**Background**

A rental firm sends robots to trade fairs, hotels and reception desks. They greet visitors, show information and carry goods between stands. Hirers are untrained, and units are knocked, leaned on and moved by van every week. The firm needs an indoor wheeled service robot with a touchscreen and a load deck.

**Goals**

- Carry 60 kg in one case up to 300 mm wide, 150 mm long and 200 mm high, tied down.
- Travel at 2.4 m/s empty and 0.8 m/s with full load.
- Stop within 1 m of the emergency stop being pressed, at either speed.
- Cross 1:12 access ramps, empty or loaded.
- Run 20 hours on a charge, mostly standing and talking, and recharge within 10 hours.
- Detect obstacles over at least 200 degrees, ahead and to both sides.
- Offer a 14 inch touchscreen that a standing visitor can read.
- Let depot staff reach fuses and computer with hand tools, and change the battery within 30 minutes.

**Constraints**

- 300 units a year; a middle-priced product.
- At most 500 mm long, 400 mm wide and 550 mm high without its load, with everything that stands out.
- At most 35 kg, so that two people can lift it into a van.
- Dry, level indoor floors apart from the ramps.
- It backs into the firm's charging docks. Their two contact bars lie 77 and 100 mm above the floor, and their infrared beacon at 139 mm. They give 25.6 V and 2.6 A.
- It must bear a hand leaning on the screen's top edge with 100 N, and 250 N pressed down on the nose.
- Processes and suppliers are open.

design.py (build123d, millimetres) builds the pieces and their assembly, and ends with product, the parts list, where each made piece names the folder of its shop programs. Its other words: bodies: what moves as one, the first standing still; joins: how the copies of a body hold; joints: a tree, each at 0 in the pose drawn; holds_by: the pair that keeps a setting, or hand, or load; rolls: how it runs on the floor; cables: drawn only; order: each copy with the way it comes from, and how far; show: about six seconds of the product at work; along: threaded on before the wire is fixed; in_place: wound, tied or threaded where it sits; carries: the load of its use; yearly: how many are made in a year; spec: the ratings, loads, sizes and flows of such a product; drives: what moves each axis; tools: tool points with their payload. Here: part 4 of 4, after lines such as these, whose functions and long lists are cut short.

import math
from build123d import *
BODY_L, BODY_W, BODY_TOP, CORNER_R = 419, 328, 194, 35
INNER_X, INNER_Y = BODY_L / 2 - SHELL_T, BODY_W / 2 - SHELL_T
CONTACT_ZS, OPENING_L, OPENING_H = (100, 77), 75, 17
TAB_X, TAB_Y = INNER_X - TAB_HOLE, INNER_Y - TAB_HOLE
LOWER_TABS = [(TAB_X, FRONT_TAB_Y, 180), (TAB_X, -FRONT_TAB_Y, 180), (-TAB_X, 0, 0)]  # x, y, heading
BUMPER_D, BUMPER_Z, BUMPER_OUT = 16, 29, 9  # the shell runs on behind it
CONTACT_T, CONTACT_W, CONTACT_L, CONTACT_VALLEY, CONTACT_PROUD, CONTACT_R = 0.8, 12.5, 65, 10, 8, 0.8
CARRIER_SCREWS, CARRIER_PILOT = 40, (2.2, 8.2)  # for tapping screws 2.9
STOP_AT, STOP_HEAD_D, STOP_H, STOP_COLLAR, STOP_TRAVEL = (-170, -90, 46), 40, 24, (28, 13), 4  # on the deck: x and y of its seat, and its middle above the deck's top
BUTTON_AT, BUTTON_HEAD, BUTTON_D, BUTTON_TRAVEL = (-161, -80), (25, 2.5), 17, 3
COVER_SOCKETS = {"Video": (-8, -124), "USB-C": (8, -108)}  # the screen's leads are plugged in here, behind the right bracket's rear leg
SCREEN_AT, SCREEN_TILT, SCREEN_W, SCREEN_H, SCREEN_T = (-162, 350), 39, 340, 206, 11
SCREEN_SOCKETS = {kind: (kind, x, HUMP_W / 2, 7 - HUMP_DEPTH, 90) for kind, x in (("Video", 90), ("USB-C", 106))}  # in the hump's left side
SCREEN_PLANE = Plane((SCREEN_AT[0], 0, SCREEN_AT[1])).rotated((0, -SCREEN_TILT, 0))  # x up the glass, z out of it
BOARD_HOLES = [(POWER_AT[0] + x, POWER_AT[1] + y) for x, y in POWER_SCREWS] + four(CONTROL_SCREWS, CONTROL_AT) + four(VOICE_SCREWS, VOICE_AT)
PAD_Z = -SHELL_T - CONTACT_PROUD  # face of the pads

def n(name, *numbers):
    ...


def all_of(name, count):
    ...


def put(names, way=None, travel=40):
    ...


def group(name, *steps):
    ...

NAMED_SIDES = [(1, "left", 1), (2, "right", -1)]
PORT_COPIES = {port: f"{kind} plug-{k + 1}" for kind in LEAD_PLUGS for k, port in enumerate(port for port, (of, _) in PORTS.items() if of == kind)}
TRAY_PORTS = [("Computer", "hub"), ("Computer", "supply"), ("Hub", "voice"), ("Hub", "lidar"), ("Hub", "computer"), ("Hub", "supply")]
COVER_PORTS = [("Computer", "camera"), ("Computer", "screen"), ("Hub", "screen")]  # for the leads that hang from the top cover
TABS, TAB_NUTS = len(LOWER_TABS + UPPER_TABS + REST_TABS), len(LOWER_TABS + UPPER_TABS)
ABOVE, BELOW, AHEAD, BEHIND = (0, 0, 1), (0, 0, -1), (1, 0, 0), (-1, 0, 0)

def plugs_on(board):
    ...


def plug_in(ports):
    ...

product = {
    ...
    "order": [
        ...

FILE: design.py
        group("electronics", put("Electronics tray-1"), put(all_of("Board standoff", len(BOARD_HOLES)) + all_of("Computer standoff", 4) + all_of("Hub nut", 2), BELOW),
              put("@power", ABOVE), put("@controller", ABOVE), put(["Voice board-1", "USB hub-1"], ABOVE), put(["Computer-1", "Computer heat sink-1", "Computer sockets-1"], ABOVE),
              put(["Fan frame-1", "Fan rotor-1"], ABOVE), put(all_of("Board screw", len(BOARD_HOLES)) + all_of("Computer screw", 4) + all_of("Hub screw", 2) + all_of("Fan screw", 2), ABOVE),
              *plug_in(TRAY_PORTS)),
        put("@electronics", ABOVE, 70), put(all_of("Tray screw", 4), ABOVE),
        group("charging board", put("Charging board-1"), put(plugs_on("Charging board-1"), AHEAD)),
        *[group(f"contact {k}", put(f"Contact post-{k}"), put(f"Contact strip-{k}", BEHIND), put(f"Contact screw-{k}", BEHIND)) for k in (1, 2)],
        group("charging unit", put("Charging case-1"), put(all_of("Case standoff", 4), BEHIND), put(all_of("Contact carrier", 2), BEHIND), put(all_of("Carrier screw", 4), AHEAD),
              put("@charging board", AHEAD, 50), put(all_of("Lid standoff", 4), AHEAD), *[put(f"@contact {k}", BEHIND) for k in (1, 2)],
              put(all_of("Contact washer", 2), AHEAD), *[put(n("Ring terminal", k) + n("Ring terminal sleeve", k), AHEAD) for k in (1, 2)], put(all_of("Contact post screw", 2), AHEAD),
              put("Charging lid-1", AHEAD), put(all_of("Lid screw", 4), AHEAD)),
        *[group(f"{side} light", put(f"Light board-{k}"), put(plugs_on(f"Light board-{k}"), (0, -s, 0)), put(f"Light diffuser-{k}", (0, s, 0))) for k, side, s in NAMED_SIDES],
        *[group(f"tab {k}", put(f"Shell tab-{k}"), put(f"Tab nut-{k}", ABOVE if k <= len(LOWER_TABS) else BELOW)) for k in range(1, TAB_NUTS + 1)],
        group("shell", put("Shell-1"), put("Slot floor-1", ABOVE, 70), *[put(f"@tab {k}", BELOW if k <= len(LOWER_TABS) else ABOVE) for k in range(1, TAB_NUTS + 1)],
              put(all_of("Shell tab", TABS)[TAB_NUTS:], ABOVE), put(all_of("Shell lug", 4), BELOW), put(all_of("Weld stud", 4), AHEAD), put("Infrared window-1", AHEAD),
              *[put(f"@{side} light", (0, -s, 0)) for _, side, s in NAMED_SIDES], put("@charging unit", AHEAD), put(all_of("Case nut", 4), AHEAD),
              {"put": ["Bumper-1"], "in_place": "wound"}),
        put("@shell", ABOVE, 200), put(all_of("Shell screw", len(LOWER_TABS)) + all_of("Lug screw", 4), BELOW),
        group("cover", put("Top cover-1"), put(all_of("Cover grommet", 2), ABOVE), put(n("Tie mount", 3, 4), BELOW),
              put(["Video socket-1", "USB-C socket-1"], BELOW), put(all_of("Socket screw", 4), ABOVE),
              put(all_of("Microphone standoff", 3), ABOVE), put(n("Microphone screw", 1, 2, 3), BELOW),
              put("Microphone ring-1", ABOVE), put("Microphone cover-1", ABOVE), put(n("Microphone screw", 4, 5, 6), ABOVE), put("Depth camera-1", ABOVE), put(all_of("Camera screw", 2), BELOW)),
        # The cover's three leads are plugged in while it is held over the open tray
        *plug_in(COVER_PORTS), put("@cover", ABOVE, 50), put(all_of("Front cover screw", 2), ABOVE),
        group("rear cover", put("Rear cover-1"), put("Status window-1", BELOW), put("Status display-1", BELOW), put(n("Tie mount", 5, 6), BELOW),
              put("Cover grommet-3", ABOVE), put(["Power button body-1", "Power button cap-1"], ABOVE), put(["Charge socket-1", "Reset button-1"], ABOVE),
              put(["Power button nut-1", "Charge socket nut-1", "Reset button nut-1"], BELOW),
              put(all_of("Antenna socket", 2), BELOW), put(all_of("Antenna nut", 2), ABOVE), put(all_of("Antenna", 2), ABOVE)),
        *[group(f"{side} bracket", put(f"{side.title()} bracket-1"), put(n("Bracket rib", 2 * k - 1, 2 * k), (0, -s, 0)), put(n("Rail nut", 2 * k - 1, 2 * k), BELOW, 12))
          for k, side, s in NAMED_SIDES],
        *[put(f"@{side} bracket", ABOVE) for _, side, _ in NAMED_SIDES], put(all_of("Bracket screw", 4), ABOVE, 100),
        group("stand", put("Screen stand-1"), put(all_of("Stand nut", 2), ABOVE, 12)),
        group("stop", put("Stop bracket-1"), put(all_of("Stop bracket nut", 2), ABOVE), put(["Emergency stop body-1", "Emergency stop head-1"], BEHIND), put("Emergency stop nut-1", AHEAD)),
        # The screen's two leads are threaded through the deck's grommet and tied under it on the bench
        group("deck", put("Deck-1"), put(all_of("Deck grommet", 2), ABOVE), put(n("Tie mount", 1, 2), BELOW), put("@stand", ABOVE), put(all_of("Stand screw", 2), BELOW),
              put("@stop", ABOVE), put(all_of("Stop bracket screw", 2), BELOW)),
        put("@deck", ABOVE), put(all_of("Deck rail", 2), ABOVE), put(all_of("Rail screw", 4), ABOVE),
        # The screen comes after every upright screw under it, and its leads are plugged in at both ends
        group("screen", put(["Touchscreen case-1", "Touchscreen glass-1"]), put("Screen cradle-1", -SCREEN_PLANE.z_dir), put(all_of("Screen screw", 4), -SCREEN_PLANE.z_dir)),
        put("@screen", SCREEN_PLANE.z_dir), *[put(n("Cradle screw", 2 * k - 1, 2 * k), (0, s, 0), 150) for k, _, s in NAMED_SIDES],
        put([PORT_COPIES["Screen", kind] for kind in SCREEN_SOCKETS], (0, 1, 0), 140),
        *[{"put": [PORT_COPIES[kind, "cover"]], "path": [[0, 0, 34], [0, -80, 0]]} for kind in COVER_SOCKETS],  # through the right bracket's window
        {"put": ["@rear cover"], "path": [[0, 0, 40], [-160, 0, 0]]}, put(all_of("Rear cover screw", 2), ABOVE),
    ],
    "show": [
        {"move": {"power button": BUTTON_TRAVEL}, "seconds": 0.5},
        {"light": True, "seconds": 0.4},
        {"move": {"roll": 450, "lidar scan": 1440}, "seconds": 2.2},
        {"move": {"roll": 380, "left caster swivel": 180, "right caster swivel": -180, "lidar scan": 2160}, "seconds": 0.7},
        {"move": {"roll": 0, "lidar scan": 3600}, "seconds": 2.2},
        {"move": {"emergency stop": STOP_TRAVEL}, "seconds": 0.5},
    ],
    "spec": {"size": [None, BODY_W + 2 * BUMPER_OUT, None], "grams": 30000, "volts": 22.4, "watts": 22, "run_hours": 20, "use": "indoor",
             "loads": [{"on": "Touchscreen case-1", "newtons": 100, "way": list(-SCREEN_PLANE.z_dir), "at": list(SCREEN_PLANE.from_local_coords((SCREEN_H, 0)))},  # a hand leans on the screen
                       {"on": "Top cover-1", "newtons": 250, "way": list(BELOW), "at": [TAB_X, 0, BODY_TOP]},  # and on the nose over the lidar slot
                       {"on": "Contact carrier-2", "newtons": 470, "way": list(AHEAD),  # it backs into a ledge, loaded; each pad lies flat on its land
                        "at": [PAD_Z + CONTACT_T - INNER_X, CARRIER_SCREWS / 2, CONTACT_ZS[1]]}]},
}
